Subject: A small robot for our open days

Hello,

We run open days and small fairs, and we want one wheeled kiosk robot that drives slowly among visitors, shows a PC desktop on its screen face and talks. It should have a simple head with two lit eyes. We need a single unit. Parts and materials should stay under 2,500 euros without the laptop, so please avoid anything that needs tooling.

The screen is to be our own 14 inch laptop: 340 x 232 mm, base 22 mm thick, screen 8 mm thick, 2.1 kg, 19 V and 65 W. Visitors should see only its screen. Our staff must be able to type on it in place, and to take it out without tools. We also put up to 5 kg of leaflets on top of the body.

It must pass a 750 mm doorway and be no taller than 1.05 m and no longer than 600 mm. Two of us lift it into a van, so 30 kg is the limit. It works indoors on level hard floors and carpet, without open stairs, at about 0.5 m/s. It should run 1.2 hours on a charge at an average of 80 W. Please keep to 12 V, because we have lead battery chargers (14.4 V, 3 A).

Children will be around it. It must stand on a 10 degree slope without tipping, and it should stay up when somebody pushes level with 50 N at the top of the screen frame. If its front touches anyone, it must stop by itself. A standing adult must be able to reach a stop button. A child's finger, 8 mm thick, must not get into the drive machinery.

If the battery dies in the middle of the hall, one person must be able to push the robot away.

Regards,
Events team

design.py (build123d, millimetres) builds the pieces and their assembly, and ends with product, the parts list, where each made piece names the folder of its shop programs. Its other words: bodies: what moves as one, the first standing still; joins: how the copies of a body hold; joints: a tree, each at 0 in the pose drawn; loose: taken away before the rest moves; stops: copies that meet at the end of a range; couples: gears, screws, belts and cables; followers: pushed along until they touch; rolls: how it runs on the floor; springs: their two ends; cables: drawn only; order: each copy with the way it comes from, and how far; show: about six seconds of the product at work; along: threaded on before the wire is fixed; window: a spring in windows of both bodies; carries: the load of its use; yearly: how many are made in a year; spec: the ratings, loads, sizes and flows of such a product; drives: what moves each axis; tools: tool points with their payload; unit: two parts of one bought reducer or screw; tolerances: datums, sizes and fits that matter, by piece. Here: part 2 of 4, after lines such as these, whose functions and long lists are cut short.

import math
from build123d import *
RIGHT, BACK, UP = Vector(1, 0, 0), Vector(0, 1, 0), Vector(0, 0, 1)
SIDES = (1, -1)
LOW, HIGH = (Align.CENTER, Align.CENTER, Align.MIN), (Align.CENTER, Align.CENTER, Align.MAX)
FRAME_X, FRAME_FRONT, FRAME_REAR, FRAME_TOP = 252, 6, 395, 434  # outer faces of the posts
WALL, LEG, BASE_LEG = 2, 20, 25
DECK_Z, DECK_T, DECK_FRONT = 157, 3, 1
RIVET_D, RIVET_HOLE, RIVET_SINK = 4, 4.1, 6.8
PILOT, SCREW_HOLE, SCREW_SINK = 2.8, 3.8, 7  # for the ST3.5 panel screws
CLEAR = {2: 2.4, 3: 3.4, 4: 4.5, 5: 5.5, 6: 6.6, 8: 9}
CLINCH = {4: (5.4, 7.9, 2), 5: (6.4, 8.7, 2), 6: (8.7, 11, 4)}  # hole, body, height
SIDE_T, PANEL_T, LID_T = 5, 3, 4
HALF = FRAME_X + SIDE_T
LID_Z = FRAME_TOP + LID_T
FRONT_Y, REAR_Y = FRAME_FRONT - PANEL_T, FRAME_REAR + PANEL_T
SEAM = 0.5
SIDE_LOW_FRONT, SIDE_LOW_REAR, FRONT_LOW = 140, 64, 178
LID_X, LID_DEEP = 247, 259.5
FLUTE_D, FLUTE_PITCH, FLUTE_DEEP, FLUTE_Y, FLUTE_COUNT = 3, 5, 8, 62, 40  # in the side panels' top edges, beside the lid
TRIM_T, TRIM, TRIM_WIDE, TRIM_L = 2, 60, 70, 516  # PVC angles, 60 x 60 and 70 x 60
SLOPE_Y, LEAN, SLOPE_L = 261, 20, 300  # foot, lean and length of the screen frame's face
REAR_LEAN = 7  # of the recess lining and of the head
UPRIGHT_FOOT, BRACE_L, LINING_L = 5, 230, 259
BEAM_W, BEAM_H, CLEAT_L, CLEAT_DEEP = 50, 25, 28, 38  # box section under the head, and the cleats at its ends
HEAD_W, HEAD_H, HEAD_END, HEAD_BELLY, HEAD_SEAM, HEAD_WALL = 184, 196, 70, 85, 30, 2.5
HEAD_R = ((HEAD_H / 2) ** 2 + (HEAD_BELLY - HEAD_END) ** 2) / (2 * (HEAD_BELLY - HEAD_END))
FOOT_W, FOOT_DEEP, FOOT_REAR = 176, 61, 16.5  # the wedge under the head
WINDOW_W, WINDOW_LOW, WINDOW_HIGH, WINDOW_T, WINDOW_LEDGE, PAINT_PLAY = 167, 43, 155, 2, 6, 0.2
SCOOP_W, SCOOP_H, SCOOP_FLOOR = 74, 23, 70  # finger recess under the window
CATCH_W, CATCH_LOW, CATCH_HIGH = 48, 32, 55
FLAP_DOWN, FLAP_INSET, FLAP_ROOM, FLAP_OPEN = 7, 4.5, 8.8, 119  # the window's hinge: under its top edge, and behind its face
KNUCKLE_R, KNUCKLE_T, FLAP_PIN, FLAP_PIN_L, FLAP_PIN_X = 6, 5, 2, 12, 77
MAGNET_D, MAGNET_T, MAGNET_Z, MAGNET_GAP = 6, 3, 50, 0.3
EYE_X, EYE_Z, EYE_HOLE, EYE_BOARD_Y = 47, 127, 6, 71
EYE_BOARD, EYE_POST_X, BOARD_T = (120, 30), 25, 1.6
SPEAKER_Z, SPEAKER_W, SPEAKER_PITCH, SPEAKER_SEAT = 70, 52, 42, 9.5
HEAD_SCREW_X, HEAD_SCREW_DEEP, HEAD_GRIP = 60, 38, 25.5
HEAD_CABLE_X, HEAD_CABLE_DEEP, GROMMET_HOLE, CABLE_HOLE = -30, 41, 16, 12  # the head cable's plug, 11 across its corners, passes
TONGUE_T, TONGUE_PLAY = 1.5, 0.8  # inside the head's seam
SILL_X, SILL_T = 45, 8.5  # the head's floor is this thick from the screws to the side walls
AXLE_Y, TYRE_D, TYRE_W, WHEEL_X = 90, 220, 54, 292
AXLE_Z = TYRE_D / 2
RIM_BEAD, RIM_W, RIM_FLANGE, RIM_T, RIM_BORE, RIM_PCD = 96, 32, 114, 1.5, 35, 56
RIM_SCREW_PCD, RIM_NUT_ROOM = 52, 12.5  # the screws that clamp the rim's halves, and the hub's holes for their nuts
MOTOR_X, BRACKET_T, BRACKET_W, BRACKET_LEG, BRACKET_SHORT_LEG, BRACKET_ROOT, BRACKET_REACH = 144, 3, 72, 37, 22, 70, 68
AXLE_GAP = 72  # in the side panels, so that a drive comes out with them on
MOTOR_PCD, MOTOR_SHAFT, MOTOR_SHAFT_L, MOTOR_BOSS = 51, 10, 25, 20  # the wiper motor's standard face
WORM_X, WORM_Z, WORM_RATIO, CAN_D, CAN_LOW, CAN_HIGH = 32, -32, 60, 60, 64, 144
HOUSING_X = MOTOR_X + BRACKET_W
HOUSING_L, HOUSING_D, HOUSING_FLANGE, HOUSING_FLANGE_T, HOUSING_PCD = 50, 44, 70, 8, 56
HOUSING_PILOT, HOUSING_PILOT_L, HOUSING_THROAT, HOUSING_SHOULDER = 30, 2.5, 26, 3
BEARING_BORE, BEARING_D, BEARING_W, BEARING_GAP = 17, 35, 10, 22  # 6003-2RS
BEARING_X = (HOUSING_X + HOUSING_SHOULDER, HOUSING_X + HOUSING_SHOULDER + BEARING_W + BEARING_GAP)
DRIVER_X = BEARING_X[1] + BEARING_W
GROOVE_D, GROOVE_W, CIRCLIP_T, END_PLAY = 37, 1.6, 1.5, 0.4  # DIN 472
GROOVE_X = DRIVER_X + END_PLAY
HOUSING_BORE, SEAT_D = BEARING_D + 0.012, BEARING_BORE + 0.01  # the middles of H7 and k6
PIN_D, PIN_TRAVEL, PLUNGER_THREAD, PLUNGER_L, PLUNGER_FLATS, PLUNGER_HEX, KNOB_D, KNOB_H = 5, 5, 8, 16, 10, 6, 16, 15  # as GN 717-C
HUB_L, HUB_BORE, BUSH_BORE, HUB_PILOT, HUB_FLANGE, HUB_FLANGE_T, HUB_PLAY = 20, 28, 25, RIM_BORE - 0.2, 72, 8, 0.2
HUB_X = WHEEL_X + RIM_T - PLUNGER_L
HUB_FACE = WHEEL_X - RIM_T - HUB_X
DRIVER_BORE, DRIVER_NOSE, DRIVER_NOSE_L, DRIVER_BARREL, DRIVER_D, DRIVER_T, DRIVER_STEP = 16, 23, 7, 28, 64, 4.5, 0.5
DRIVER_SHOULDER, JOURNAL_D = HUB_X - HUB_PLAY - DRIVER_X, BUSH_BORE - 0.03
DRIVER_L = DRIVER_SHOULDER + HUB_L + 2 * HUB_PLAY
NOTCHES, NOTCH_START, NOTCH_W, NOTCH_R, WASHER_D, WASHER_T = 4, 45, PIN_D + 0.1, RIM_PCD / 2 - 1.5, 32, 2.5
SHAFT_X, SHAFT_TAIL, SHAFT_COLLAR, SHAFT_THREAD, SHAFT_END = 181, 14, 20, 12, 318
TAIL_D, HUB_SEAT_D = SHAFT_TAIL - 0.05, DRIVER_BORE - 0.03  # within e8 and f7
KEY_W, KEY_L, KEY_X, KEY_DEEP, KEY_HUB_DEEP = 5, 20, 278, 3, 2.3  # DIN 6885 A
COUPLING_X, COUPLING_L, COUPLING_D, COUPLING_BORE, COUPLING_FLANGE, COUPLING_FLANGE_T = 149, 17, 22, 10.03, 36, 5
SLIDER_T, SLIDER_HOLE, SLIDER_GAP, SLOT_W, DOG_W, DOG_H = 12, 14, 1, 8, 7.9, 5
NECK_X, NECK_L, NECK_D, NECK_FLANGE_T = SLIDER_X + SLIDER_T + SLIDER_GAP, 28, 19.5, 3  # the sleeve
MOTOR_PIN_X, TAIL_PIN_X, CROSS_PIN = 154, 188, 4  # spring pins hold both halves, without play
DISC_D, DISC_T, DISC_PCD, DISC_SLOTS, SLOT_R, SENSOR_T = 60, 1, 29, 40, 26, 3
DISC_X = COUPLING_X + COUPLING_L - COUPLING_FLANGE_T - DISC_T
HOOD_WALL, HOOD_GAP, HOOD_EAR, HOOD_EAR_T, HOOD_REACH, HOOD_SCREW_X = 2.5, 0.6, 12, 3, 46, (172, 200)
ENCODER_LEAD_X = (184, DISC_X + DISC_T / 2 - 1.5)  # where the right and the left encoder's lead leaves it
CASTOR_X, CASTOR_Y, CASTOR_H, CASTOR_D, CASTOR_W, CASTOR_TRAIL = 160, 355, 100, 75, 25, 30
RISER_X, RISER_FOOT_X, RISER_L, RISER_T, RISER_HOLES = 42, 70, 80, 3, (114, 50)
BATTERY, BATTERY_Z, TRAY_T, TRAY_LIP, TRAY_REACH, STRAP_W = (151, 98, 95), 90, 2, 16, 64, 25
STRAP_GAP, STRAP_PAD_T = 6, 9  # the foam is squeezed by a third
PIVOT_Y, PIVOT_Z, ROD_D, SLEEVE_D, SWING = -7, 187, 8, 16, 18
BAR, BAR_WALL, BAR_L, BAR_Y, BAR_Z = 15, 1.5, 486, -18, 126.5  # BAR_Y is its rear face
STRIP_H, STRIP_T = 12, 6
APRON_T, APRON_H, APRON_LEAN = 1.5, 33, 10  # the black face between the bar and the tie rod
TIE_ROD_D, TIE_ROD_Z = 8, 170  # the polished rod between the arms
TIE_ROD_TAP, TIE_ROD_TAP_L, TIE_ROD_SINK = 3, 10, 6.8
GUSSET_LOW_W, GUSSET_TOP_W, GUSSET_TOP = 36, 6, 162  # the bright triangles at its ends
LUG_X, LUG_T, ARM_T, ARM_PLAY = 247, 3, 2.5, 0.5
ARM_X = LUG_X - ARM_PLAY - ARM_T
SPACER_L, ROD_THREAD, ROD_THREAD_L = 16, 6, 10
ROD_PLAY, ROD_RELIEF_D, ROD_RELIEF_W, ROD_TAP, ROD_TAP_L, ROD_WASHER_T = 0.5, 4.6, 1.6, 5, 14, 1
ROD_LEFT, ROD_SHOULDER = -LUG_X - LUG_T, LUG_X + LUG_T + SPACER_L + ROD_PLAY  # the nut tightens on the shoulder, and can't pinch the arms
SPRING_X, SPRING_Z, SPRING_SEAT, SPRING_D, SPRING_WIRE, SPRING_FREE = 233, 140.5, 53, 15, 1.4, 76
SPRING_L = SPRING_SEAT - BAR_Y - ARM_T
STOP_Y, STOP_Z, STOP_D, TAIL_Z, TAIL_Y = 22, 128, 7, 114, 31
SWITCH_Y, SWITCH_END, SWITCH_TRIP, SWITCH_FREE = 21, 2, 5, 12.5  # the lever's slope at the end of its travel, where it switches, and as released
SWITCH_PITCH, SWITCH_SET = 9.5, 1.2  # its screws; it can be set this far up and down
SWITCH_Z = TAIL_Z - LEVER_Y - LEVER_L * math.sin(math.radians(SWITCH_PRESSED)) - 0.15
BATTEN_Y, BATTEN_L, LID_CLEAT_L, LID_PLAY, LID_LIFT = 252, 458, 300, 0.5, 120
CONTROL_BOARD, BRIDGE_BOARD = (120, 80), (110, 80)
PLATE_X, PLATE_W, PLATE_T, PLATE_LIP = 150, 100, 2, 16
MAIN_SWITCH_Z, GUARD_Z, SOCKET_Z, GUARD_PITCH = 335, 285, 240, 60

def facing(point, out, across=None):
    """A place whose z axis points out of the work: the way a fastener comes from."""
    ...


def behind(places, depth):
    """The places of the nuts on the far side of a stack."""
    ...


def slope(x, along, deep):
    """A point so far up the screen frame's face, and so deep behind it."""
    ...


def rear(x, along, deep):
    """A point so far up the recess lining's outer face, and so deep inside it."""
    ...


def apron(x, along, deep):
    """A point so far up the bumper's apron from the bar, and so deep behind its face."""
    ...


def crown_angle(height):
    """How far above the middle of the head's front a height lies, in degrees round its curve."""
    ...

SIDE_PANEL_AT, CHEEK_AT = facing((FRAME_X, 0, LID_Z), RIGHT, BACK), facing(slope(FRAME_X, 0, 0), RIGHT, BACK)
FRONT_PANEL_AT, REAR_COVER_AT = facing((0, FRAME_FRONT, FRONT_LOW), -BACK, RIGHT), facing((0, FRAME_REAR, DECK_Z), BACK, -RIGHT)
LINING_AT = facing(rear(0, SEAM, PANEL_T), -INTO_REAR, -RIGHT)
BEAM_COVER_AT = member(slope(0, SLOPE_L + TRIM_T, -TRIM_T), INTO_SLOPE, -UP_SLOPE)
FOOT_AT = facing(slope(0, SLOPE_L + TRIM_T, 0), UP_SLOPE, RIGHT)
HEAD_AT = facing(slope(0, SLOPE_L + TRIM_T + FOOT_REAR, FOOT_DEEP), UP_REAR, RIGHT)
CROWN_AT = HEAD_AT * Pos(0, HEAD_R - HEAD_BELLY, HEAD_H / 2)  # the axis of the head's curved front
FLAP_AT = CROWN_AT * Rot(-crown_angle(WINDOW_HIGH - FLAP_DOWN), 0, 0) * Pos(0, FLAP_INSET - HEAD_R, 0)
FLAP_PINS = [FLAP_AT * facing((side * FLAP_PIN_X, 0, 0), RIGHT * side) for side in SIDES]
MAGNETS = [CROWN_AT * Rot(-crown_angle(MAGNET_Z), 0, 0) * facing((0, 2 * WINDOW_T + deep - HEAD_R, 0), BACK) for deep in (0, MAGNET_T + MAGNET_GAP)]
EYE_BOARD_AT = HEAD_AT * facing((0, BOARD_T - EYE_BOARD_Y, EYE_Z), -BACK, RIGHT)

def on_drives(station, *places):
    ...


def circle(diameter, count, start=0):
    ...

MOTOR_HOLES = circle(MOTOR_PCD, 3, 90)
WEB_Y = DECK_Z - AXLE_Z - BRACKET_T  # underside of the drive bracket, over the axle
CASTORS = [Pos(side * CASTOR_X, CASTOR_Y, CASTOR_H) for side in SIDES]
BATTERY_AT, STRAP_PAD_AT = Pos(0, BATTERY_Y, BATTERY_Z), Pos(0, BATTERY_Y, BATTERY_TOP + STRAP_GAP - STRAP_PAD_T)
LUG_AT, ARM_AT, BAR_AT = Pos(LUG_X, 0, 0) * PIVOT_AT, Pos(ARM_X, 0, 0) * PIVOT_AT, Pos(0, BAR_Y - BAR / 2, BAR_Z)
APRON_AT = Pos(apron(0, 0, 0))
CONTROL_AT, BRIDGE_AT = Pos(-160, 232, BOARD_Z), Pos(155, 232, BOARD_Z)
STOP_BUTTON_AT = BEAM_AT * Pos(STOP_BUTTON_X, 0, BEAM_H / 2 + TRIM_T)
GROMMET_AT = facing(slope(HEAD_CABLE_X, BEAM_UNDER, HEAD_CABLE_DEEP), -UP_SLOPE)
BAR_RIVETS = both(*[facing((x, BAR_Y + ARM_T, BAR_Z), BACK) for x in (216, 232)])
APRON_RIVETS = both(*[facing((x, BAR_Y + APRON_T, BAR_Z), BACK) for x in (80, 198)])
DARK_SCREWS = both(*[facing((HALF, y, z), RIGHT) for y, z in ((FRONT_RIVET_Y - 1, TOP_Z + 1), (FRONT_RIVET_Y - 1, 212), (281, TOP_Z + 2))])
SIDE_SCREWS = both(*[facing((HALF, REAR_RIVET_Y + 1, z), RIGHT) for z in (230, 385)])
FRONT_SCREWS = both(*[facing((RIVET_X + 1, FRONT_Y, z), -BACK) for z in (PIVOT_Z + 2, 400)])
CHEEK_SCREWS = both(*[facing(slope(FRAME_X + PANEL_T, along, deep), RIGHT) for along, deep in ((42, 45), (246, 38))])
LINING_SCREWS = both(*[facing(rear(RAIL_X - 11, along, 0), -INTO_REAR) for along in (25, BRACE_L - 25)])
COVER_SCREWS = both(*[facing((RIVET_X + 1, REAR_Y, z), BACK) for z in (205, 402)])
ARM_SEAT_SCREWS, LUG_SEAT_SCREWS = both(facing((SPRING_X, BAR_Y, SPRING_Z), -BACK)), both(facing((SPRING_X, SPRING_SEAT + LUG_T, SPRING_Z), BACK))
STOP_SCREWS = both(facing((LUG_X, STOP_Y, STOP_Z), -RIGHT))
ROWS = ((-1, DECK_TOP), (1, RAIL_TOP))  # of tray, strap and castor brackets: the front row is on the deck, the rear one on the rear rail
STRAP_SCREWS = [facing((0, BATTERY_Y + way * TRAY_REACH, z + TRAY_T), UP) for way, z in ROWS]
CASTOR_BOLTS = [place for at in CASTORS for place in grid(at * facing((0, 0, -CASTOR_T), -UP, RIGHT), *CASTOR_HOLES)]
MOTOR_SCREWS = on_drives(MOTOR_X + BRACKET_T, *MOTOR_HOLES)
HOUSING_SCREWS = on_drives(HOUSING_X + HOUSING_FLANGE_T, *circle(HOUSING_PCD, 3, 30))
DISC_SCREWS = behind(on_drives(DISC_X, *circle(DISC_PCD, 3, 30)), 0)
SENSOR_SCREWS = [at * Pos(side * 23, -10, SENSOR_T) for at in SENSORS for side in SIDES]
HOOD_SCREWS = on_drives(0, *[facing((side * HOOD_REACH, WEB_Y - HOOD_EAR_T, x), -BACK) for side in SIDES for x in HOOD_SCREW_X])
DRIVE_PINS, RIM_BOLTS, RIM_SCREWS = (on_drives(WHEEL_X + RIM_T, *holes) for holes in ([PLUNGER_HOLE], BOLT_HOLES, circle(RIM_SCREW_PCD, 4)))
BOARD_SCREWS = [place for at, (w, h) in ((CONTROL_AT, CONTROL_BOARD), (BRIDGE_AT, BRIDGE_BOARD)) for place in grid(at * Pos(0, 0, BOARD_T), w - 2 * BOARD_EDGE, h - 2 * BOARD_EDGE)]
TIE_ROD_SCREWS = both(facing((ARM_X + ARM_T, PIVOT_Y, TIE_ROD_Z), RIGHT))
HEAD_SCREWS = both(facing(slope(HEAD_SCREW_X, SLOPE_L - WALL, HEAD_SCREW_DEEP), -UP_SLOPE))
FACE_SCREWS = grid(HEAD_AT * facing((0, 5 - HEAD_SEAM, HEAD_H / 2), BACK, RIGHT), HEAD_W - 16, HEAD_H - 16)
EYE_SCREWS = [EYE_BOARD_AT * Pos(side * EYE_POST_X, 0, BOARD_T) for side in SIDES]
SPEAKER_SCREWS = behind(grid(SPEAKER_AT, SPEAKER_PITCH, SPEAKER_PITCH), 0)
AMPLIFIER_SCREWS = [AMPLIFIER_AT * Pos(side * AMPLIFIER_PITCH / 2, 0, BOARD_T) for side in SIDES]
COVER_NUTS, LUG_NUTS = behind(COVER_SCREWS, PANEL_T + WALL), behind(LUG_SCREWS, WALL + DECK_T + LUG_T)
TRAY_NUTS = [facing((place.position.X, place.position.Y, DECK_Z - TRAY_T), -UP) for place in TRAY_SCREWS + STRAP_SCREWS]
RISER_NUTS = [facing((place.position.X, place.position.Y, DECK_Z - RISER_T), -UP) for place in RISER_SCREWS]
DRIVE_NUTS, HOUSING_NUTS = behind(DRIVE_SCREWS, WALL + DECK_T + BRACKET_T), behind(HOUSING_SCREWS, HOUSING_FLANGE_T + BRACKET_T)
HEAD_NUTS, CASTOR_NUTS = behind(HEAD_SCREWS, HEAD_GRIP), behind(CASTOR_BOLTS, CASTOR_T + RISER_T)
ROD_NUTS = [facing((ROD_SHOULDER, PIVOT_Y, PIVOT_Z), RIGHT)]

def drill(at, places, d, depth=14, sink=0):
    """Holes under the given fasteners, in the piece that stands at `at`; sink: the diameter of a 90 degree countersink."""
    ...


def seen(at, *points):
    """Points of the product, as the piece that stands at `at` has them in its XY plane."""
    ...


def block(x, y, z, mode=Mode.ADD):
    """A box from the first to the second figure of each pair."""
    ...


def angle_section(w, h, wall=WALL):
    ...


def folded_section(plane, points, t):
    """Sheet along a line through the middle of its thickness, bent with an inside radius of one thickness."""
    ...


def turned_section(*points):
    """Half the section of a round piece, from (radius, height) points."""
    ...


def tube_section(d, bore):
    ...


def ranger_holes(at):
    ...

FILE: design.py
def hat_points(wall, crown, front_foot, rear_foot):
    """The middle line of a hat section across the battery, whose feet lie on the two rows of screws."""
    toe = TRAY_REACH + 10
    return [(-toe, front_foot), (-wall, front_foot), (-wall, crown), (wall, crown), (wall, rear_foot), (toe, rear_foot)]


def make_battery_tray():
    mid, wall, end = TRAY_T / 2, BATTERY[1] / 2 + TRAY_T * 1.5, BATTERY[0] / 2 + TRAY_T * 1.5
    foot = DECK_Z - BATTERY_Z - mid
    with BuildPart() as tray:
        extrude(folded_section(Plane.YZ, hat_points(wall, -mid, foot, foot), TRAY_T), BATTERY[0] / 2 - 3, both=True)
        extrude(folded_section(Plane.XZ, [(-end, TRAY_LIP), (-end, -mid), (end, -mid), (end, TRAY_LIP)], TRAY_T), BATTERY[1] / 2 - 3, both=True)
        drill(BATTERY_AT, TRAY_NUTS, CLINCH[5][0])
        ranger_holes(BATTERY_AT)
    return tray.part


def make_battery_strap():
    mid, wall = TRAY_T / 2, BATTERY[1] / 2 + TRAY_T * 1.5
    feet = [z - BATTERY_Z + mid for _, z in ROWS]
    with BuildPart() as strap:
        extrude(folded_section(Plane.YZ, hat_points(wall, BATTERY[2] + STRAP_GAP + mid, *feet), TRAY_T), STRAP_W / 2, both=True)
        drill(BATTERY_AT, STRAP_SCREWS, CLEAR[5])
    return strap.part


def make_castor_bracket():
    mid, top, wall = RISER_T / 2, DECK_Z - CASTOR_H - RISER_T / 2, RISER_X - RISER_T / 2
    with BuildPart() as bracket:
        extrude(folded_section(Plane.XZ, [(-RISER_FOOT_X, top), (-wall, top), (-wall, mid), (wall, mid), (wall, top), (RISER_FOOT_X, top)], RISER_T), RISER_L / 2, both=True)
        drill(CASTORS[0], CASTOR_BOLTS, CLEAR[8])
        drill(CASTORS[0], RISER_NUTS, CLINCH[5][0])
    return bracket.part


# ---------------------------------------------------------------- skin

def make_right_side_panel():
    flutes = [facing((HALF - SIDE_T / 2, FLUTE_Y + k * FLUTE_PITCH, LID_Z - SEAM), UP) for k in range(FLUTE_COUNT)]
    with BuildPart() as panel:
        with BuildSketch() as plan:
            Polygon(*seen(SIDE_PANEL_AT, (0, FRONT_Y, SIDE_LOW_FRONT), (0, REAR_Y, SIDE_LOW_REAR), (0, REAR_Y, LID_Z - SEAM), (0, FRONT_Y, LID_Z - SEAM)), align=None)
            fillet(plan.vertices().sort_by(Axis.Y)[:2], 3)
            with Locations(*seen(SIDE_PANEL_AT, (0, AXLE_Y, AXLE_Z))):
                Circle(AXLE_GAP / 2, mode=Mode.SUBTRACT)  # round the bearing housing
        extrude(amount=SIDE_T)
        drill(SIDE_PANEL_AT, DARK_SCREWS + SIDE_SCREWS, SCREW_HOLE, sink=SCREW_SINK)
        drill(SIDE_PANEL_AT, flutes, FLUTE_D, FLUTE_DEEP)
        with Locations(*[SIDE_PANEL_AT.inverse() * flute * Pos(0, 0, -FLUTE_DEEP) for flute in flutes]):
            Cone(0, FLUTE_D / 2, 0.3 * FLUTE_D, align=HIGH, mode=Mode.SUBTRACT)  # the drill's point
    return panel.part


def make_left_side_panel():
    return mirror(make_right_side_panel(), Plane.YZ)


def make_front_panel():
    with BuildPart() as panel:
        block((SEAM - FRAME_X, FRAME_X - SEAM), (0, FRAME_TOP - SEAM - FRONT_LOW), (0, PANEL_T))
        drill(FRONT_PANEL_AT, FRONT_SCREWS, SCREW_HOLE, sink=SCREW_SINK)
    return panel.part


def make_right_cheek():
    lean, between = math.radians(LEAN), math.radians(LEAN - REAR_LEAN)
    height = (SLOPE_L - (REAR_Y - SLOPE_Y) * math.sin(lean)) / math.cos(between)
    front = TRIM_T + SEAM
    with BuildPart() as cheek:
        with BuildSketch():
            Polygon(*seen(CHEEK_AT, slope(0, front * math.tan(lean), front), rear(0, 0, 0), rear(0, height - SEAM, 0), slope(0, SLOPE_L - SEAM, front)), align=None)
        extrude(amount=PANEL_T)
        drill(CHEEK_AT, CHEEK_SCREWS, SCREW_HOLE, sink=SCREW_SINK)
    return cheek.part


def make_left_cheek():
    return mirror(make_right_cheek(), Plane.YZ)


def make_rear_cover():
    with BuildPart() as cover:
        with BuildSketch():
            Rectangle(2 * (FRAME_X - SEAM), LID_Z - SEAM - DECK_Z, align=(Align.CENTER, Align.MIN))
            with Locations(*seen(REAR_COVER_AT, (PLATE_X, 0, GUARD_Z + 5))):
                RectangleRounded(PLATE_W - 24, 140, 8, mode=Mode.SUBTRACT)  # round the switch and the socket
            with Locations(*seen(REAR_COVER_AT, (-70, 0, 355))):
                with GridLocations(24, 0, 11, 1):
                    SlotOverall(90, 8, rotation=90, mode=Mode.SUBTRACT)  # vents
        extrude(amount=PANEL_T)
        drill(REAR_COVER_AT, COVER_SCREWS, CLEAR[5])  # wide, so that the sheet can grow
    return cover.part


def make_recess_lining():
    with BuildPart() as lining:
        block((SEAM - FRAME_X, FRAME_X - SEAM), (0, LINING_L), (0, PANEL_T))
        drill(LINING_AT, LINING_SCREWS, SCREW_HOLE, sink=SCREW_SINK)
    return lining.part


def make_right_side_strip():
    with BuildPart() as strip:
        extrude(angle_section(TRIM, TRIM, TRIM_T), SLOPE_L, dir=RIGHT)
        split(bisect_by=Plane((0, 0, 0), z_dir=RIGHT.rotate(Axis.Z, -LEAN)), keep=Keep.TOP)  # its foot is level
    return strip.part


def make_left_side_strip():
    return mirror(make_right_side_strip(), Plane.YZ)


def make_beam_cover():
    with BuildPart() as cover:
        extrude(angle_section(TRIM_WIDE, TRIM, TRIM_T), TRIM_L / 2, both=True)
        drill(BEAM_COVER_AT, HEAD_SCREWS, CLEAR[5], HEAD_GRIP)
        drill(BEAM_COVER_AT, [GROMMET_AT], GROMMET_HOLE, BEAM_H + HEAD_GRIP)
        drill(BEAM_COVER_AT, [STOP_BUTTON_AT], 24)  # wide, so that the sheet can grow
    return cover.part


# ---------------------------------------------------------------- lid

def make_lid():
    with BuildPart() as lid:
        block((-LID_X, LID_X), (0, LID_DEEP), (0, LID_T))
    return lid.part


def make_lid_lip():
    with BuildPart() as lip:
        extrude(angle_section(TRIM_WIDE, TRIM, TRIM_T), TRIM_L / 2, both=True)
    return lip.part


def make_lid_batten():  # stiffens the lid's free edge
    with BuildPart() as batten:
        extrude(angle_section(LEG, LEG), BATTEN_L / 2, both=True)
    return batten.part


def make_lid_cleat():
    with BuildPart() as cleat:
        extrude(angle_section(LEG, LEG), LID_CLEAT_L / 2, both=True)
    return cleat.part


# ---------------------------------------------------------------- head

def crown(inset=0.0):
    """All that lies more than `inset` under the head's curved front."""
    return HEAD_AT.inverse() * CROWN_AT * Rot(0, 90, 0) * Solid.make_cylinder(HEAD_R - inset, 2 * HEAD_W, Plane.XY.offset(-HEAD_W))


def head_box(w, low, high, front=HEAD_BELLY + 1, back=HEAD_SEAM):
    return Solid.make_box(w, front - back, high - low, Plane((-w / 2, -front, low)))


def scoop(more=0.0):
    """The finger recess, or with `more` the wall round it."""
    with BuildPart() as recess:
        for deep, less in ((HEAD_BELLY - 4, 0), (SCOOP_FLOOR - more, 7)):
            with BuildSketch(Plane.XZ.offset(deep)):
                with Locations((0, WINDOW_LOW)):
                    RectangleRounded(SCOOP_W + 2 * (more - less), 2 * (SCOOP_H + more - less), 17 + more - less)
        loft()
        split(bisect_by=Plane.XY.offset(WINDOW_LOW + 2 + more), keep=Keep.BOTTOM)
    return recess.part


def make_head_cover():
    inner = head_box(HEAD_W - 2 * HEAD_WALL, HEAD_WALL, HEAD_H - HEAD_WALL) & crown(HEAD_WALL)
    ledge = (head_box(WINDOW_W + 6, WINDOW_LOW - 3, WINDOW_HIGH + 3) & crown(1)) - crown(WINDOW_T + HEAD_WALL)
    rebate = head_box(WINDOW_W + 0.8, WINDOW_LOW - 0.4, WINDOW_HIGH + 0.4) - crown(WINDOW_T + PAINT_PLAY)
    opening = head_box(WINDOW_W - 2 * WINDOW_LEDGE, WINDOW_LOW + WINDOW_LEDGE, WINDOW_HIGH - WINDOW_LEDGE)
    catch_room = head_box(CATCH_W + 2, WINDOW_LOW, CATCH_HIGH + 1) - crown(2 * WINDOW_T + 1)
    recess, recess_wall = scoop(), scoop(HEAD_WALL + 0.5) & crown(1)
    bosses = [HEAD_AT.inverse() * place * Solid.make_cylinder(6, HEAD_END, Plane.XY.offset(-5 - HEAD_END)) & crown(1) for place in FACE_SCREWS]
    rod = lambda place, r, start, end: HEAD_AT.inverse() * place * Solid.make_cylinder(r, end - start, Plane.XY.offset(start))
    edge = WINDOW_W / 2 + 0.4
    bosses += [rod(pin, FLAP_INSET, edge - FLAP_PIN_X, FLAP_PIN_L + 1.5) & crown(1) for pin in FLAP_PINS] + [rod(MAGNETS[1], MAGNET_D / 2 + 2, 0, MAGNET_T + 2)]
    hinge_room = rod(FLAP_AT * Rot(0, 90, 0), FLAP_ROOM, -edge, edge)  # the window's top edge swings in here, and its rim is the open window's stop
    seats = [rod(pin, FLAP_PIN / 2 + 0.15, 0, FLAP_PIN_L + 0.5) for pin in FLAP_PINS]
    seats += [rod(MAGNETS[0], MAGNET_D / 2 + 1.5, -1, MAGNET_T + MAGNET_GAP), rod(MAGNETS[1], MAGNET_D / 2 + 0.1, 0, MAGNET_T)]
    outer = head_box(HEAD_W, 0, HEAD_H) & crown()
    with BuildPart() as cover:
        add(outer)
        fillet(cover.edges().filter_by(lambda edge: edge.center().Y < -HEAD_SEAM - 1), 1.5)
        chamfer(cover.faces().sort_by(Axis.Y)[-1].edges(), 0.5)  # the seam
        add(inner, mode=Mode.SUBTRACT)
        for solid in (ledge, recess_wall, *bosses):
            add(solid)
        for solid in (rebate, opening, recess, catch_room, hinge_room, *seats):
            add(solid, mode=Mode.SUBTRACT)
        drill(HEAD_AT, FACE_SCREWS, PILOT, 19)
    return cover.part

def make_head_base():
    x, z, tongue = HEAD_W / 2 - HEAD_WALL, HEAD_H - HEAD_WALL, TONGUE_T + TONGUE_PLAY
    own = lambda places: [HEAD_AT.inverse() * place for place in places]
    with BuildPart() as base:
        block((-HEAD_W / 2, HEAD_W / 2), (-HEAD_SEAM, 0), (0, HEAD_H))
        fillet(base.edges().filter_by(lambda edge: edge.center().Y > 1 - HEAD_SEAM), 1.5)
        chamfer(base.faces().sort_by(Axis.Y)[0].edges(), 0.5)  # the seam
        block((-x, x), (-HEAD_SEAM, -HEAD_WALL), (HEAD_WALL, z), Mode.SUBTRACT)
        for side in SIDES:  # sills under the two screws, and tongues that back the seam
            block((side * SILL_X, side * x), (-HEAD_SEAM, -HEAD_WALL), (HEAD_WALL, SILL_T))
            block((side * x, side * (x - tongue)), (-HEAD_SEAM, 6 - HEAD_SEAM), (30, HEAD_H - 30))
            block((side * (x - TONGUE_PLAY), side * (x - tongue)), (-HEAD_SEAM - 3, -HEAD_SEAM), (30, HEAD_H - 30))
        block((-60, 60), (-HEAD_SEAM, 6 - HEAD_SEAM), (z - tongue, z))
        block((-60, 60), (-HEAD_SEAM - 3, -HEAD_SEAM), (z - tongue, z - TONGUE_PLAY))
        with Locations(*own(behind(FACE_SCREWS, 5))):
            Cylinder(6, HEAD_SEAM - 1, align=HIGH)
        with Locations(*own(FACE_SCREWS)):
            Cylinder(4, HEAD_SEAM, align=LOW, mode=Mode.SUBTRACT)
        drill(HEAD_AT, FACE_SCREWS, CLEAR[4])
        with Locations(*own([place * Pos(0, 0, -BOARD_T) for place in EYE_SCREWS])):  # posts for the eye board
            Cone(7, 4, EYE_BOARD_Y - BOARD_T - HEAD_WALL, align=HIGH)
        with Locations(*own([place * Pos(0, 0, -0.8) for place in SPEAKER_SCREWS] + [place * Pos(0, 0, -BOARD_T) for place in AMPLIFIER_SCREWS])):
            Cylinder(3.5, SPEAKER_SEAT - HEAD_WALL, align=HIGH)
        drill(HEAD_AT, EYE_SCREWS + SPEAKER_SCREWS + AMPLIFIER_SCREWS, 2.3, 9)
        with BuildSketch(Plane.XZ):  # sound holes
            with Locations((0, SPEAKER_Z)):
                Circle(2)
                for radius, count in ((8, 6), (16, 12)):
                    with PolarLocations(radius, count):
                        Circle(2)
        extrude(amount=HEAD_WALL, mode=Mode.SUBTRACT)
        with Locations(*own(HEAD_NUTS)):  # square seats for the nuts of the slanted screws
            Cylinder(5.5, 5, align=HIGH)
        drill(HEAD_AT, HEAD_SCREWS, CLEAR[5], HEAD_GRIP)
        drill(HEAD_AT, [GROMMET_AT], CABLE_HOLE + 1, BEAM_H + HEAD_GRIP)
    return base.part


def make_head_foot():
    front = FOOT_REAR - FOOT_DEEP * math.tan(math.radians(LEAN - REAR_LEAN))
    with BuildPart() as foot:
        with BuildSketch(Plane.YZ):
            Polygon((0, 0), (FOOT_DEEP, 0), (FOOT_DEEP, FOOT_REAR), (0, front), align=None)
        extrude(amount=FOOT_W / 2, both=True)
        fillet(foot.edges().filter_by(Axis.Z), 2)
        with Locations((HEAD_CABLE_X, HEAD_CABLE_DEEP, 0)):  # this spigot lines the cable's hole in the beam
            Cylinder(GROMMET_HOLE / 2 - 0.3, TRIM_T + 2 * WALL, align=HIGH)
        drill(FOOT_AT, HEAD_SCREWS, CLEAR[5], HEAD_GRIP)
        drill(FOOT_AT, [GROMMET_AT], CABLE_HOLE, BEAM_H + HEAD_GRIP)
    return foot.part


def pane(width, inset, low, high):
    """A curved pane about the axis of the head's front."""
    with BuildPart() as glass:
        with BuildSketch(Plane.XY.rotated((-crown_angle(low), 0, 0))):
            with Locations((0, inset + WINDOW_T / 2 - HEAD_R)):
                Rectangle(width, WINDOW_T)
        revolve(axis=Axis((0, 0, 0), -RIGHT), revolution_arc=crown_angle(high) - crown_angle(low))
    return glass.part


def make_head_window():
    glass = pane(WINDOW_W, 0, WINDOW_LOW, WINDOW_HIGH)
    with BuildPart() as window:
        add(glass)
        drill(Location(), [Rot(-crown_angle(EYE_Z), 0, 0) * facing((side * EYE_X, -HEAD_R - 1, 0), -BACK) for side in SIDES], EYE_HOLE)
    return window.part


def make_window_catch():
    return pane(CATCH_W, WINDOW_T, CATCH_LOW, CATCH_HIGH)


def make_window_knuckle():
    with BuildPart() as knuckle:
        with BuildSketch():
            Circle(KNUCKLE_R)
            with Locations((HEAD_R - FLAP_INSET, 0)):
                Circle(HEAD_R - WINDOW_T, mode=Mode.INTERSECT)  # this face lies on the window
            Circle(FLAP_PIN / 2 + 0.05, mode=Mode.SUBTRACT)
        extrude(amount=KNUCKLE_T)
    return knuckle.part


def board(size, at, screws):
    with BuildPart() as bare:
        with BuildSketch():
            RectangleRounded(*size, 2)
        extrude(amount=BOARD_T)
        drill(at, screws, 3.2)
    return bare.part


def make_eye_board():
    return board(EYE_BOARD, EYE_BOARD_AT, EYE_SCREWS)


def make_control_board():
    return board(CONTROL_BOARD, CONTROL_AT, BOARD_SCREWS)


def make_motor_bridge_board():
    return board(BRIDGE_BOARD, BRIDGE_AT, BOARD_SCREWS)


# ---------------------------------------------------------------- drives

def make_drive_bracket():
    at, mid = on_drives(MOTOR_X)[0], BRACKET_T / 2
    root = Vector(BRACKET_ROOT, WEB_Y - 2 * BRACKET_T)
    tangent = (root.normalized() * BRACKET_LEG).rotate(Axis.Z, -math.degrees(math.acos(BRACKET_LEG / root.length)))
    with BuildPart() as bracket:
        extrude(folded_section(Plane.YZ, [(0, mid), (WEB_Y + mid, mid), (WEB_Y + mid, BRACKET_W / 2)], BRACKET_T), BRACKET_LEG, both=True)
        extrude(folded_section(Plane.YZ, [(root.Y, BRACKET_W - mid), (WEB_Y + mid, BRACKET_W - mid), (WEB_Y + mid, BRACKET_W / 2)], BRACKET_T), root.X, both=True)
        with BuildSketch(Plane.XY.offset(BRACKET_W)):  # the wheel's leg widens toward the bend, where its moment is greatest
            Circle(BRACKET_LEG)
            Polygon(tangent, root, (-root.X, root.Y), (-tangent.X, tangent.Y), align=None)
        extrude(amount=-BRACKET_T)
        with BuildSketch():  # the motor's leg is short, so that it clears the brake's punch
            RectangleRounded(2 * BRACKET_LEG, 2 * BRACKET_SHORT_LEG, 10)
        extrude(amount=BRACKET_T)
        with BuildSketch(Plane.XZ.offset(-WEB_Y)):  # the web reaches under the front rail and the cross member
            with Locations((0, BRACKET_W / 2)):
                RectangleRounded(2 * BRACKET_REACH + 22, BRACKET_W - 4 * BRACKET_T, 6)
        extrude(amount=-BRACKET_T)
        drill(at, DRIVE_NUTS + HOUSING_NUTS, CLINCH[6][0], BRACKET_T)
        drill(at, MOTOR_SCREWS, CLEAR[6])
        drill(at, on_drives(MOTOR_X + BRACKET_T), MOTOR_BOSS + 0.4)
        drill(at, on_drives(HOUSING_X), HOUSING_PILOT + 0.3)
        drill(at, on_drives(HOUSING_X, *MOTOR_HOLES), 12)  # the driver reaches the motor's screws through these
        drill(at, SENSOR_SCREWS + HOOD_SCREWS, 3)  # M3
    return bracket.part


def make_bearing_housing():
    bore, body, flange, pilot, throat = HOUSING_BORE / 2, HOUSING_D / 2, HOUSING_FLANGE / 2, HOUSING_PILOT / 2, HOUSING_THROAT / 2
    groove = GROOVE_X - HOUSING_X
    with BuildPart() as housing:
        revolve(turned_section((throat, -HOUSING_PILOT_L), (pilot - 0.5, -HOUSING_PILOT_L), (pilot, 0.5 - HOUSING_PILOT_L), (pilot, 0), (flange - 0.5, 0), (flange, 0.5),
                               (flange, HOUSING_FLANGE_T - 0.5), (flange - 0.5, HOUSING_FLANGE_T), (body, HOUSING_FLANGE_T), (body, HOUSING_L - 1), (body - 1, HOUSING_L),
                               (bore + 0.5, HOUSING_L), (bore, HOUSING_L - 0.5), (bore, HOUSING_SHOULDER), (throat, HOUSING_SHOULDER)), Axis.Z)
        with Locations((0, 0, groove)):
            Cylinder(GROOVE_D / 2, GROOVE_W, align=LOW, mode=Mode.SUBTRACT)
        drill(on_drives(HOUSING_X)[0], HOUSING_SCREWS, CLEAR[6])
    return housing.part


# The stub shaft's steps: diameter, and the station where each ends
SHAFT_STEPS = [(TAIL_D, NECK_X + NECK_L + 1), (SEAT_D, BEARING_X[0] + BEARING_W), (SHAFT_COLLAR, BEARING_X[1]), (SEAT_D, DRIVER_X - 0.5),
               (HUB_SEAT_D, DRIVER_X + DRIVER_L - 1), (SHAFT_THREAD, SHAFT_END)]
RELIEF_D, RELIEF_W, CENTRE_DEEP = 9.4, 3, 2.5


def make_stub_shaft():
    centre, length = CENTRE_DEEP * math.tan(math.radians(30)), SHAFT_END - SHAFT_X
    start, points = SHAFT_X, [(0, CENTRE_DEEP), (centre, 0)]
    for k, (d, end) in enumerate(SHAFT_STEPS):
        a, b, r = start - SHAFT_X, end - SHAFT_X, d / 2
        lead = 1 if d == SHAFT_THREAD else 0.5
        points += [(r - lead, a), (r, a + lead)] if k <= 2 else [(r, a)]
        points += [(r, b - lead), (r - lead, b)] if k >= 2 else [(r, b)]
        start = end
    with BuildPart() as shaft:
        revolve(turned_section(*points, (centre, length), (0, length - CENTRE_DEEP)), Axis.Z)
        extrude(Pos(0, 0, SHAFT_STEPS[-2][1] - SHAFT_X) * tube_section(SHAFT_THREAD + 1, RELIEF_D), RELIEF_W, mode=Mode.SUBTRACT)
        with BuildSketch(Plane.YZ.offset(DRIVER_BORE / 2 - KEY_DEEP)):
            with Locations((0, KEY_X - SHAFT_X)):
                SlotOverall(KEY_L + 0.2, KEY_W, rotation=90)
        extrude(amount=KEY_W, mode=Mode.SUBTRACT)
        drill(Location(), [facing((0, SHAFT_TAIL, TAIL_PIN_X - SHAFT_X), BACK)], CROSS_PIN, 2 * SHAFT_TAIL)
    return shaft.part


def make_drive_plate():
    """Keyed to the stub shaft and clamped by the axle nut; the drive pin drops into any of its notches."""
    bore, nose, barrel, rim, shoulder, journal = DRIVER_BORE / 2, DRIVER_NOSE / 2, DRIVER_BARREL / 2, DRIVER_D / 2, HUB_PILOT / 2, JOURNAL_D / 2
    face = DRIVER_SHOULDER - DRIVER_STEP
    back = face - DRIVER_T
    with BuildPart() as plate:
        revolve(turned_section((bore, 0.5), (bore + 0.5, 0), (nose - 0.5, 0), (nose, 0.5), (nose, DRIVER_NOSE_L), (barrel, DRIVER_NOSE_L + 3), (barrel, back), (rim - 0.5, back),
                               (rim, back + 0.5), (rim, face - 0.5), (rim - 0.5, face), (shoulder, face), (shoulder, DRIVER_SHOULDER), (journal, DRIVER_SHOULDER),
                               (journal, DRIVER_L - 0.5), (journal - 0.5, DRIVER_L), (bore, DRIVER_L)), Axis.Z)
        block((0, bore + KEY_HUB_DEEP), (-KEY_W / 2, KEY_W / 2), (0, DRIVER_L), Mode.SUBTRACT)
        with BuildSketch():
            with PolarLocations(rim, NOTCHES, NOTCH_START):
                SlotCenterToCenter(2 * (rim - NOTCH_R), NOTCH_W)
        extrude(amount=DRIVER_L, mode=Mode.SUBTRACT)
    return plate.part


def make_wheel_hub():
    bore, flange, pilot, back = HUB_BORE / 2, HUB_FLANGE / 2, HUB_PILOT / 2, HUB_FACE - HUB_FLANGE_T
    with BuildPart() as hub:
        revolve(turned_section((bore, 0.5), (bore + 0.5, 0), (pilot - 0.5, 0), (pilot, 0.5), (pilot, back), (flange - 0.5, back), (flange, back + 0.5), (flange, HUB_FACE - 0.5),
                               (flange - 0.5, HUB_FACE), (pilot, HUB_FACE), (pilot, HUB_L - 0.5), (pilot - 0.5, HUB_L), (bore, HUB_L)), Axis.Z)
        drill(on_drives(HUB_X)[0], RIM_BOLTS + DRIVE_PINS, PLUNGER_THREAD)  # M8
        drill(on_drives(HUB_X)[0], RIM_SCREWS, RIM_NUT_ROOM)
    return hub.part


def make_drive_guard():
    """A hood between the drive bracket's legs; its two tongues lie beside the motor's leg, which takes a knock for it."""
    at, inner = on_drives(MOTOR_X)[0], BRACKET_LEG + HOOD_GAP
    outer, start, end = inner + HOOD_WALL, BRACKET_T + HOOD_GAP, BRACKET_W - BRACKET_T - HOOD_GAP
    with BuildPart() as hood:
        with BuildSketch():
            for radius, mode in ((outer, Mode.ADD), (inner, Mode.SUBTRACT)):
                Circle(radius, mode=mode)
                Rectangle(2 * radius, WEB_Y, align=(Align.CENTER, Align.MIN), mode=mode)
        extrude(amount=end)
        chamfer(hood.edges().filter_by(Axis.X).group_by(Axis.Z)[-1], BRACKET_T)  # clear of the bracket's bend
        block((-outer, outer), (-outer, 0), (0, start), Mode.SUBTRACT)
        with BuildSketch(Plane.XY.offset(start)):  # end wall under the motor's short leg
            Circle(inner + HOOD_WALL / 2)
            split(bisect_by=Plane.XZ.offset(BRACKET_SHORT_LEG - 2), keep=Keep.TOP)
        extrude(amount=HOOD_WALL)
        for side, lead_x in zip(SIDES, ENCODER_LEAD_X):
            for x in HOOD_SCREW_X:
                block((side * inner, side * (HOOD_REACH + HOOD_EAR / 2)), (WEB_Y - HOOD_EAR_T, WEB_Y), (x - MOTOR_X - HOOD_EAR / 2, x - MOTOR_X + HOOD_EAR / 2))
            with BuildSketch(Plane.YZ):  # notch for the encoder's lead
                with Locations((WEB_Y, lead_x - MOTOR_X)):
                    SlotOverall(20, 5)
            extrude(amount=side * HOOD_REACH, mode=Mode.SUBTRACT)
        drill(at, HOOD_SCREWS, CLEAR[3] + 0.2)
    return hood.part


def dogs(z, bore, turn):
    """The two driving lugs of a coupling half: a bar across its face, parted by the bore."""
    with BuildSketch(Plane.XY.offset(z)) as plan:
        Circle(COUPLING_FLANGE / 2)
        Circle(bore / 2, mode=Mode.SUBTRACT)
        Rectangle(2 * COUPLING_FLANGE, DOG_W, rotation=turn, mode=Mode.INTERSECT)
    return plan.sketch


def make_coupling():
    """The Oldham coupling's hub on the motor; it carries the encoder disc."""
    bore, body, flange, back = COUPLING_BORE / 2, COUPLING_D / 2, COUPLING_FLANGE / 2, COUPLING_L - COUPLING_FLANGE_T
    with BuildPart() as coupling:
        revolve(turned_section((bore, 0.5), (bore + 0.5, 0), (body - 0.5, 0), (body, 0.5), (body, back), (flange, back), (flange, COUPLING_L), (bore, COUPLING_L)), Axis.Z)
        extrude(dogs(COUPLING_L, COUPLING_BORE, 0), DOG_H, dir=UP)
        drill(Location(), [facing((body, 0, MOTOR_PIN_X - COUPLING_X), RIGHT)], CROSS_PIN, COUPLING_D)
        drill(on_drives(COUPLING_X)[0], DISC_SCREWS, 3, DISC_T + COUPLING_FLANGE_T)  # M3
    return coupling.part


def make_coupling_slider():
    with BuildPart() as slider:
        extrude(tube_section(COUPLING_FLANGE, SLIDER_HOLE), SLIDER_T)
        Box(2 * COUPLING_FLANGE, SLOT_W, DOG_H, align=LOW, mode=Mode.SUBTRACT)
        with Locations((0, 0, SLIDER_T)):
            Box(SLOT_W, 2 * COUPLING_FLANGE, DOG_H, align=HIGH, mode=Mode.SUBTRACT)
    return slider.part


def make_coupling_sleeve():
    """The Oldham coupling's other half, pinned to the stub shaft."""
    bore, neck, flange = SHAFT_TAIL / 2, NECK_D / 2, COUPLING_FLANGE / 2
    with BuildPart() as sleeve:
        revolve(turned_section((bore, 0), (flange, 0), (flange, NECK_FLANGE_T), (neck, NECK_FLANGE_T), (neck, NECK_L - 0.5), (neck - 0.5, NECK_L),
                               (bore + 0.5, NECK_L), (bore, NECK_L - 0.5)), Axis.Z)
        extrude(dogs(0, SHAFT_TAIL, 90), DOG_H, dir=-UP)
        drill(Location(), [facing((0, neck, TAIL_PIN_X - NECK_X), BACK)], CROSS_PIN, NECK_D)
    return sleeve.part


def make_encoder_disc():
    with BuildPart() as disc:
        with BuildSketch():
            Circle(DISC_D / 2)
            Circle(COUPLING_D / 2 + 0.2, mode=Mode.SUBTRACT)
            with PolarLocations(SLOT_R, DISC_SLOTS):
                Rectangle(5, 2, mode=Mode.SUBTRACT)
        extrude(amount=DISC_T)
        drill(on_drives(DISC_X)[0], DISC_SCREWS, CLEAR[3])
    return disc.part


# ---------------------------------------------------------------- bumper

def about_pivot(*points):
    return [(y - PIVOT_Y, z - PIVOT_Z) for y, z in points]


def make_right_bumper_bracket():
    mid, top, back = LUG_T / 2, DECK_Z - 2 * LUG_T, SPRING_SEAT - LUG_T
    with BuildPart() as bracket:
        with BuildSketch(Plane.YZ) as side:
            Polygon(*about_pivot((PIVOT_Y - 8, PIVOT_Z), (PIVOT_Y - 8, top), (-2, top - 12), (-2, SWITCH_Z - 7), (back, SWITCH_Z - 7), (back, top), (1, top), (1, PIVOT_Z)), align=None)
            fillet(side.vertices().sort_by(Axis.Y)[:2], 4)
            Circle(8)
            with Locations(*about_pivot(*[(SWITCH_Y + way * SWITCH_PITCH / 2, SWITCH_Z) for way in SIDES])):
                SlotCenterToCenter(2 * SWITCH_SET, CLEAR[2], rotation=90, mode=Mode.SUBTRACT)  # the switch is set in these
        extrude(amount=LUG_T, dir=RIGHT)
        flange = folded_section(Plane.XZ.offset(PIVOT_Y - 26.5), [(mid, top - 1 - PIVOT_Z), (mid, DECK_Z - mid - PIVOT_Z), (-25, DECK_Z - mid - PIVOT_Z)], LUG_T)
        extrude(flange, 16.5, both=True)
        seat = folded_section(Plane.XY.offset(SPRING_Z - PIVOT_Z), [(mid, back - 1 - PIVOT_Y), (mid, SPRING_SEAT + mid - PIVOT_Y), (-22, SPRING_SEAT + mid - PIVOT_Y)], LUG_T)
        extrude(seat, 8.5, both=True)
        drill(LUG_AT, ROD_NUTS, ROD_D + 0.2, 2 * SPACER_L)
        drill(LUG_AT, LUG_NUTS, CLINCH[4][0], LUG_T)
        drill(LUG_AT, LUG_SEAT_SCREWS + STOP_SCREWS, 4.2, LUG_T)
    return bracket.part


def make_left_bumper_bracket():
    return mirror(make_right_bumper_bracket(), Plane.YZ)


def make_right_bumper_arm():
    mid, front, low, high = ARM_T / 2, BAR_Y + 2 * ARM_T, BAR_Z - BAR / 2, GUSSET_TOP
    stop, slot = Vector(STOP_Y - PIVOT_Y, STOP_Z - PIVOT_Z), STOP_D + 0.3
    slack = math.degrees((slot - STOP_D) / 2 / stop.length)
    track = CenterArc((0, 0), stop.length, math.degrees(math.atan2(stop.Y, stop.X)) + slack - SWING, SWING - 2 * slack)
    with BuildPart() as arm:
        with BuildSketch(Plane.YZ) as side:  # its waist clears the deck at the end of the swing
            Polygon(*about_pivot((front, PIVOT_Z), (front, TAIL_Z), (TAIL_Y, TAIL_Z), (TAIL_Y, STOP_Z + 8), (7, STOP_Z + 8), (-4.8, 153), (1, PIVOT_Z)), align=None)
            fillet(side.vertices().sort_by(Axis.X)[-2:], 2)
            Circle(8)
            # the ends of this slot are the bumper's two stops
            SlotArc(track, slot, mode=Mode.SUBTRACT)
        extrude(amount=ARM_T, dir=RIGHT)
        gusset = folded_section(Plane.XY.offset(low - PIVOT_Z), [(mid, front + 1 - PIVOT_Y), (mid, BAR_Y + mid - PIVOT_Y), (-GUSSET_LOW_W, BAR_Y + mid - PIVOT_Y)], ARM_T)
        extrude(gusset, high - low, dir=UP)
        with BuildSketch(Plane.XZ):  # the gusset's slanted edge
            Polygon((-GUSSET_LOW_W, BAR_Z + BAR / 2 - PIVOT_Z), (-GUSSET_TOP_W, high - PIVOT_Z), (-GUSSET_LOW_W, high - PIVOT_Z), align=None)
        extrude(amount=20, mode=Mode.SUBTRACT)
        drill(ARM_AT, ROD_NUTS, ROD_D + 0.3, 2 * SPACER_L)
        drill(ARM_AT, BAR_RIVETS, RIVET_HOLE)
        drill(ARM_AT, ARM_SEAT_SCREWS, 4.2, ARM_T)
        drill(ARM_AT, TIE_ROD_SCREWS, CLEAR[3], ARM_T, sink=TIE_ROD_SINK)
    return arm.part


def make_left_bumper_arm():
    return mirror(make_right_bumper_arm(), Plane.YZ)


def make_bumper_bar():
    with BuildPart() as bar:
        with BuildSketch(Plane.YZ):
            Rectangle(BAR, BAR)
            Rectangle(BAR - 2 * BAR_WALL, BAR - 2 * BAR_WALL, mode=Mode.SUBTRACT)
        extrude(amount=BAR_L / 2, both=True)
        drill(BAR_AT, BAR_RIVETS + APRON_RIVETS, RIVET_HOLE, ARM_T + BAR_WALL)
    return bar.part


def make_bumper_apron():
    """It swings with the bar, so what touches the rangers in it trips the bumper too."""
    mid, low, top = APRON_T / 2, ARM_X - GUSSET_LOW_W - SEAM, ARM_X - GUSSET_TOP_W - SEAM
    knee, edge = -mid * math.tan(math.radians(APRON_LEAN / 2)), apron(0, APRON_H, mid) - APRON_AT.position
    with BuildPart() as face:
        extrude(folded_section(Plane.YZ, [(mid, -BAR), (mid, knee), (edge.Y, edge.Z)], APRON_T), top, both=True)
        with BuildSketch(Plane.XZ):  # its ends follow the gussets
            Polygon((low, -BAR), (top, -BAR), (top, GUSSET_TOP - APRON_AT.position.Z + 1), (low, 1), align=None)
            mirror(about=Plane.YZ)
        extrude(amount=APRON_H, both=True, mode=Mode.SUBTRACT)
        drill(APRON_AT, APRON_RIVETS, RIVET_HOLE)
        ranger_holes(APRON_AT)
    return face.part


def make_bumper_strip():
    with BuildPart() as strip:
        with BuildSketch():
            RectangleRounded(BAR_L, STRIP_H, 2)
        extrude(amount=STRIP_T)
    return strip.part


def make_bumper_rod():
    r, thread, relief, tap, length = ROD_D / 2, ROD_THREAD / 2, ROD_RELIEF_D / 2, ROD_TAP / 2, ROD_SHOULDER - ROD_LEFT
    with BuildPart() as rod:
        revolve(turned_section((0, ROD_TAP_L), (tap, ROD_TAP_L), (tap, 0), (r - 0.3, 0), (r, 0.3), (r, length - 0.5), (r - 0.5, length), (relief, length),
                               (relief, length + ROD_RELIEF_W), (thread, length + ROD_RELIEF_W), (thread, length + ROD_THREAD_L - 0.6),
                               (thread - 0.6, length + ROD_THREAD_L), (0, length + ROD_THREAD_L)), Axis.Z)
    return rod.part


def make_tie_rod():
    with BuildPart() as rod:
        Cylinder(TIE_ROD_D / 2, 2 * ARM_X)
        drill(Location(), [facing(UP * side * ARM_X, UP * side) for side in SIDES], TIE_ROD_TAP, TIE_ROD_TAP_L)  # M3
    return rod.part


SLEEVE_L, SLEEVE_BORE = 2 * (ARM_X - ARM_PLAY), ROD_D + 0.5  # it slides over the rod


def make_rod_sleeve():
    with BuildPart() as sleeve:
        extrude(tube_section(SLEEVE_D, SLEEVE_BORE), SLEEVE_L / 2, both=True)
    return sleeve.part


def make_bumper_spring():
    with BuildPart() as spring:
        extrude(tube_section(SPRING_D, SPRING_D - 2 * SPRING_WIRE), SPRING_L)
    return spring.part


# ---------------------------------------------------------------- bought units

VALVE_R, VALVE_Z, VALVE_TURN = 33, 9, Rot(0, 0, 22.5)  # the valve stands between a bolt and a screw
TYRE_R, TREAD_BLOCKS = 21, 40


def make_tyre():
    outer, bead, flange, half, seat = TYRE_D / 2, RIM_BEAD / 2, RIM_FLANGE / 2, TYRE_W / 2, RIM_W / 2
    with BuildPart() as pitch:  # one pitch of the tread: a cross groove, and two notches in the shoulders
        with Locations(Rot(0, 0, 180 / TREAD_BLOCKS) * Pos(outer, 0, 0)):
            Box(3.2, 1.6, 30)
        with Locations(*[Location((outer - 5.2, 0, side * (half - 5.2)), (0, -45 * side, 0)) for side in SIDES]):
            Box(6, 3, 20)
    with BuildPart() as tyre:
        with BuildSketch(Plane.XZ):
            with Locations(((outer + flange) / 2, 0)):
                RectangleRounded(outer - flange, TYRE_W, TYRE_R)
            for centre, angle in ((flange + TYRE_R, 125), (outer - TYRE_R, 79)):  # ribs round the side walls
                rib = Vector(centre, half - TYRE_R) + Vector(TYRE_R, 0).rotate(Axis.Z, angle)
                with Locations(*[(rib.X, side * rib.Y) for side in SIDES]):
                    Circle(0.9)
            with Locations((bead + 10, 0)):
                Rectangle(20, RIM_W)
            with Locations(((outer + flange) / 2 - 1, 0)):
                RectangleRounded(outer - flange - 10, TYRE_W - 8, 17, mode=Mode.SUBTRACT)
            with Locations((bead + 10, 0)):
                Rectangle(22, 2 * (seat - 5), mode=Mode.SUBTRACT)  # open between the beads
            with Locations((outer, 5), (outer, -5), (outer - 2, 15), (outer - 2, -15)):
                Rectangle(4, 1.6, mode=Mode.SUBTRACT)  # tread grooves
        revolve(axis=Axis.Z)
        with PolarLocations(0, TREAD_BLOCKS):
            add(pitch.solids(), mode=Mode.SUBTRACT)
    return tyre.part


def make_inner_tube():
    middle, tall, wide = (TYRE_D + RIM_FLANGE) / 4 - 1, (TYRE_D - RIM_FLANGE) / 2 - 10.4, TYRE_W - 8.4
    with BuildPart() as tube:
        with BuildSketch(Plane.XZ):
            with Locations((middle, 0)):
                RectangleRounded(tall, wide, 17)
                RectangleRounded(tall - 3, wide - 3, 15.5, mode=Mode.SUBTRACT)
        revolve(axis=Axis.Z)
        with Locations(VALVE_TURN * facing((VALVE_R, 0, VALVE_Z - 3), RIGHT)):  # valve, bent outward
            Cylinder(3, middle - tall / 2 - VALVE_R + 1, align=LOW)
        with Locations(VALVE_TURN * Pos(VALVE_R + 2, 0, VALVE_Z - 4)):
            Cylinder(3.5, 14, align=LOW)
    return tube.part


def rim_half(valve):
    bead, seat, t = RIM_BEAD / 2, RIM_W / 2, RIM_T
    with BuildPart() as rim:
        revolve(turned_section((RIM_BORE / 2, 0), (bead - 9, 0), (bead, 8), (bead, seat), (RIM_FLANGE / 2, seat), (RIM_FLANGE / 2, seat + t), (bead, seat + t),
                               (bead - t, seat), (bead - t, 8.7), (bead - 9.6, t), (RIM_BORE / 2, t)), Axis.Z)
        drill(Pos(0, 0, -t), circle(RIM_PCD, 4, 45), 8.5, t)
        drill(Pos(0, 0, -t), circle(RIM_SCREW_PCD, 4), CLEAR[6], t)
        if valve:
            drill(Location(), [VALVE_TURN * facing((bead + 2, 0, VALVE_Z - 3), RIGHT)], 7)
    return rim.part


def make_outer_rim():
    return rim_half(valve=True)


def make_inner_rim():
    return rim_half(valve=False)


WORM_AT = facing((WORM_X, 0, WORM_Z), BACK, RIGHT)  # z runs up the armature


def make_gearbox():
    with BuildPart() as gearbox:
        with Locations((0, 0, WORM_Z - 10)):
            Cylinder(34, 26, align=LOW)
        with Locations(*MOTOR_HOLES):
            Cylinder(6.5, 17, align=HIGH)
        with PolarLocations(15, 3, 90):  # ribs
            with Locations((0, 0, -4)):
                Box(14, 3, 13, align=HIGH)
        revolve(WORM_AT * turned_section((0, -28), (10, -28), (10, 48), (CAN_D / 2, 60), (CAN_D / 2, CAN_LOW), (0, CAN_LOW)), Axis(WORM_AT))
        with Locations((0, 0, WORM_Z - 10)):
            Cylinder(30, 20, align=LOW, mode=Mode.SUBTRACT)
        with Locations((0, 0, 4)):
            Cylinder(MOTOR_BOSS / 2, -WORM_Z - 2.2, align=HIGH)
            Cylinder(MOTOR_SHAFT / 2 + 0.03, -WORM_Z, align=HIGH, mode=Mode.SUBTRACT)
        revolve(WORM_AT * turned_section((0, -24.2), (4.03, -24.2), (4.03, -16), (6, -16), (6, 40), (4.03, 40), (4.03, 52), (10, 52), (22, CAN_LOW), (0, CAN_LOW)),
                Axis(WORM_AT), mode=Mode.SUBTRACT)
        drill(Location(), MOTOR_HOLES, 6, 15)  # M6
    return gearbox.part


def make_gearbox_cover():
    with BuildPart() as cover:
        revolve(turned_section((0, WORM_Z - 14), (12, WORM_Z - 14), (16, WORM_Z - 11.5), (34, WORM_Z - 11.5), (34, WORM_Z - 10), (0, WORM_Z - 10)), Axis.Z)
    return cover.part


def make_worm_wheel():  # with the output shaft
    with BuildPart() as wheel:
        with Locations((0, 0, WORM_Z)):
            Cylinder(WORM_X - 5.4, 12)
        with Locations((0, 0, WORM_Z - 9.8)):
            Cylinder(MOTOR_SHAFT / 2, MOTOR_SHAFT_L - WORM_Z + 9.8, align=LOW)
        chamfer(wheel.edges().sort_by(Axis.Z)[-1], 0.5)
        drill(Location(), [facing((MOTOR_SHAFT, 0, MOTOR_PIN_X - MOTOR_X), RIGHT)], CROSS_PIN, 2 * MOTOR_SHAFT)
    return wheel.part


def make_motor_can():  # with its two magnets
    r = CAN_D / 2
    with BuildPart() as can:
        revolve(turned_section((r, CAN_LOW), (r, CAN_HIGH - 12), (r - 5, CAN_HIGH - 7), (9, CAN_HIGH - 6), (7, CAN_HIGH), (0, CAN_HIGH), (0, CAN_HIGH - 1.8), (4.03, CAN_HIGH - 1.8),
                               (4.03, CAN_HIGH - 9), (r - 6, CAN_HIGH - 9), (r - 2, CAN_HIGH - 13), (r - 2, CAN_LOW)), Axis.Z)
        with BuildSketch(Plane.XY.offset(CAN_LOW + 18)):
            Circle(r - 1)
            Circle(20.5, mode=Mode.SUBTRACT)
            Rectangle(CAN_D, 18, mode=Mode.SUBTRACT)
        extrude(amount=42)
    return can.part


def make_armature():  # worm, commutator and winding on one shaft
    with BuildPart() as armature:
        revolve(turned_section((0, -24), (4, -24), (4, -14), (5, -14), (5, 14), (4, 14), (4, CAN_LOW), (10, CAN_LOW), (10, CAN_LOW + 11), (16, CAN_LOW + 14), (16, CAN_LOW + 21),
                               (20, CAN_LOW + 21), (20, CAN_LOW + 57), (16, CAN_LOW + 57), (14, CAN_LOW + 65), (4, CAN_LOW + 65), (4, CAN_HIGH - 2), (0, CAN_HIGH - 2)), Axis.Z)
        with PolarLocations(20, 12):
            with Locations((0, 0, CAN_LOW + 39)):
                Box(6, 2, 36, mode=Mode.SUBTRACT)
    return armature.part


def ring(d, bore, height):
    with BuildPart() as part:
        extrude(tube_section(d, bore), height)
    return part.part


def make_bearing_inner():
    return ring(22.8, BEARING_BORE, BEARING_W)


def make_bearing_outer():
    with BuildPart() as outer:
        revolve(turned_section((11.5, 0.3), (14.5, 0.3), (14.5, 0), (BEARING_D / 2 - 0.3, 0), (BEARING_D / 2, 0.3), (BEARING_D / 2, BEARING_W - 0.3), (BEARING_D / 2 - 0.3, BEARING_W),
                               (14.5, BEARING_W), (14.5, BEARING_W - 0.3), (11.5, BEARING_W - 0.3)), Axis.Z)
    return outer.part


def make_circlip():
    with BuildPart() as clip:
        with BuildSketch():
            Circle(GROOVE_D / 2)
            with Locations((0, -0.7)):
                Circle(GROOVE_D / 2 - 2.7, mode=Mode.SUBTRACT)
            with Locations((5.9, -14.4), (-5.9, -14.4)):
                Circle(2.6)
                Circle(1.25, mode=Mode.SUBTRACT)
            Rectangle(6.8, GROOVE_D, align=(Align.CENTER, Align.MAX), mode=Mode.SUBTRACT)
        extrude(amount=CIRCLIP_T)
    return clip.part


def make_key():
    with BuildPart() as key:
        with BuildSketch():
            SlotOverall(KEY_L, KEY_W)
        extrude(amount=KEY_W)
        chamfer(key.edges().filter_by(Axis.Z, reverse=True), 0.3)
    return key.part

def make_spring_pin():
    with BuildPart() as pin:
        extrude(tube_section(CROSS_PIN, 2.4), 12, both=True)
        block((-0.25, 0.25), (-CROSS_PIN, 0), (-12, 12), Mode.SUBTRACT)
    return pin.part


def make_plunger_body():
    with BuildPart() as body:
        add(hexagon_bolt(PLUNGER_THREAD, PLUNGER_L, PLUNGER_FLATS, PLUNGER_HEX))
        Hole(PIN_D / 2 + 0.03)
    return body.part


def make_drive_pin():  # the plunger's sprung pin, with its knob
    r, knob, tip, low = PIN_D / 2, KNOB_D / 2, -PLUNGER_L - PIN_TRAVEL, PLUNGER_HEX + 0.3
    top = low + KNOB_H
    with BuildPart() as pin:
        revolve(turned_section((0, tip), (r - 0.4, tip), (r, tip + 0.4), (r, low), (knob - 3, low), (knob - 3, top - 8), (knob, top - 5), (knob, top - 2.5), (knob - 4, top), (0, top)), Axis.Z)
    return pin.part
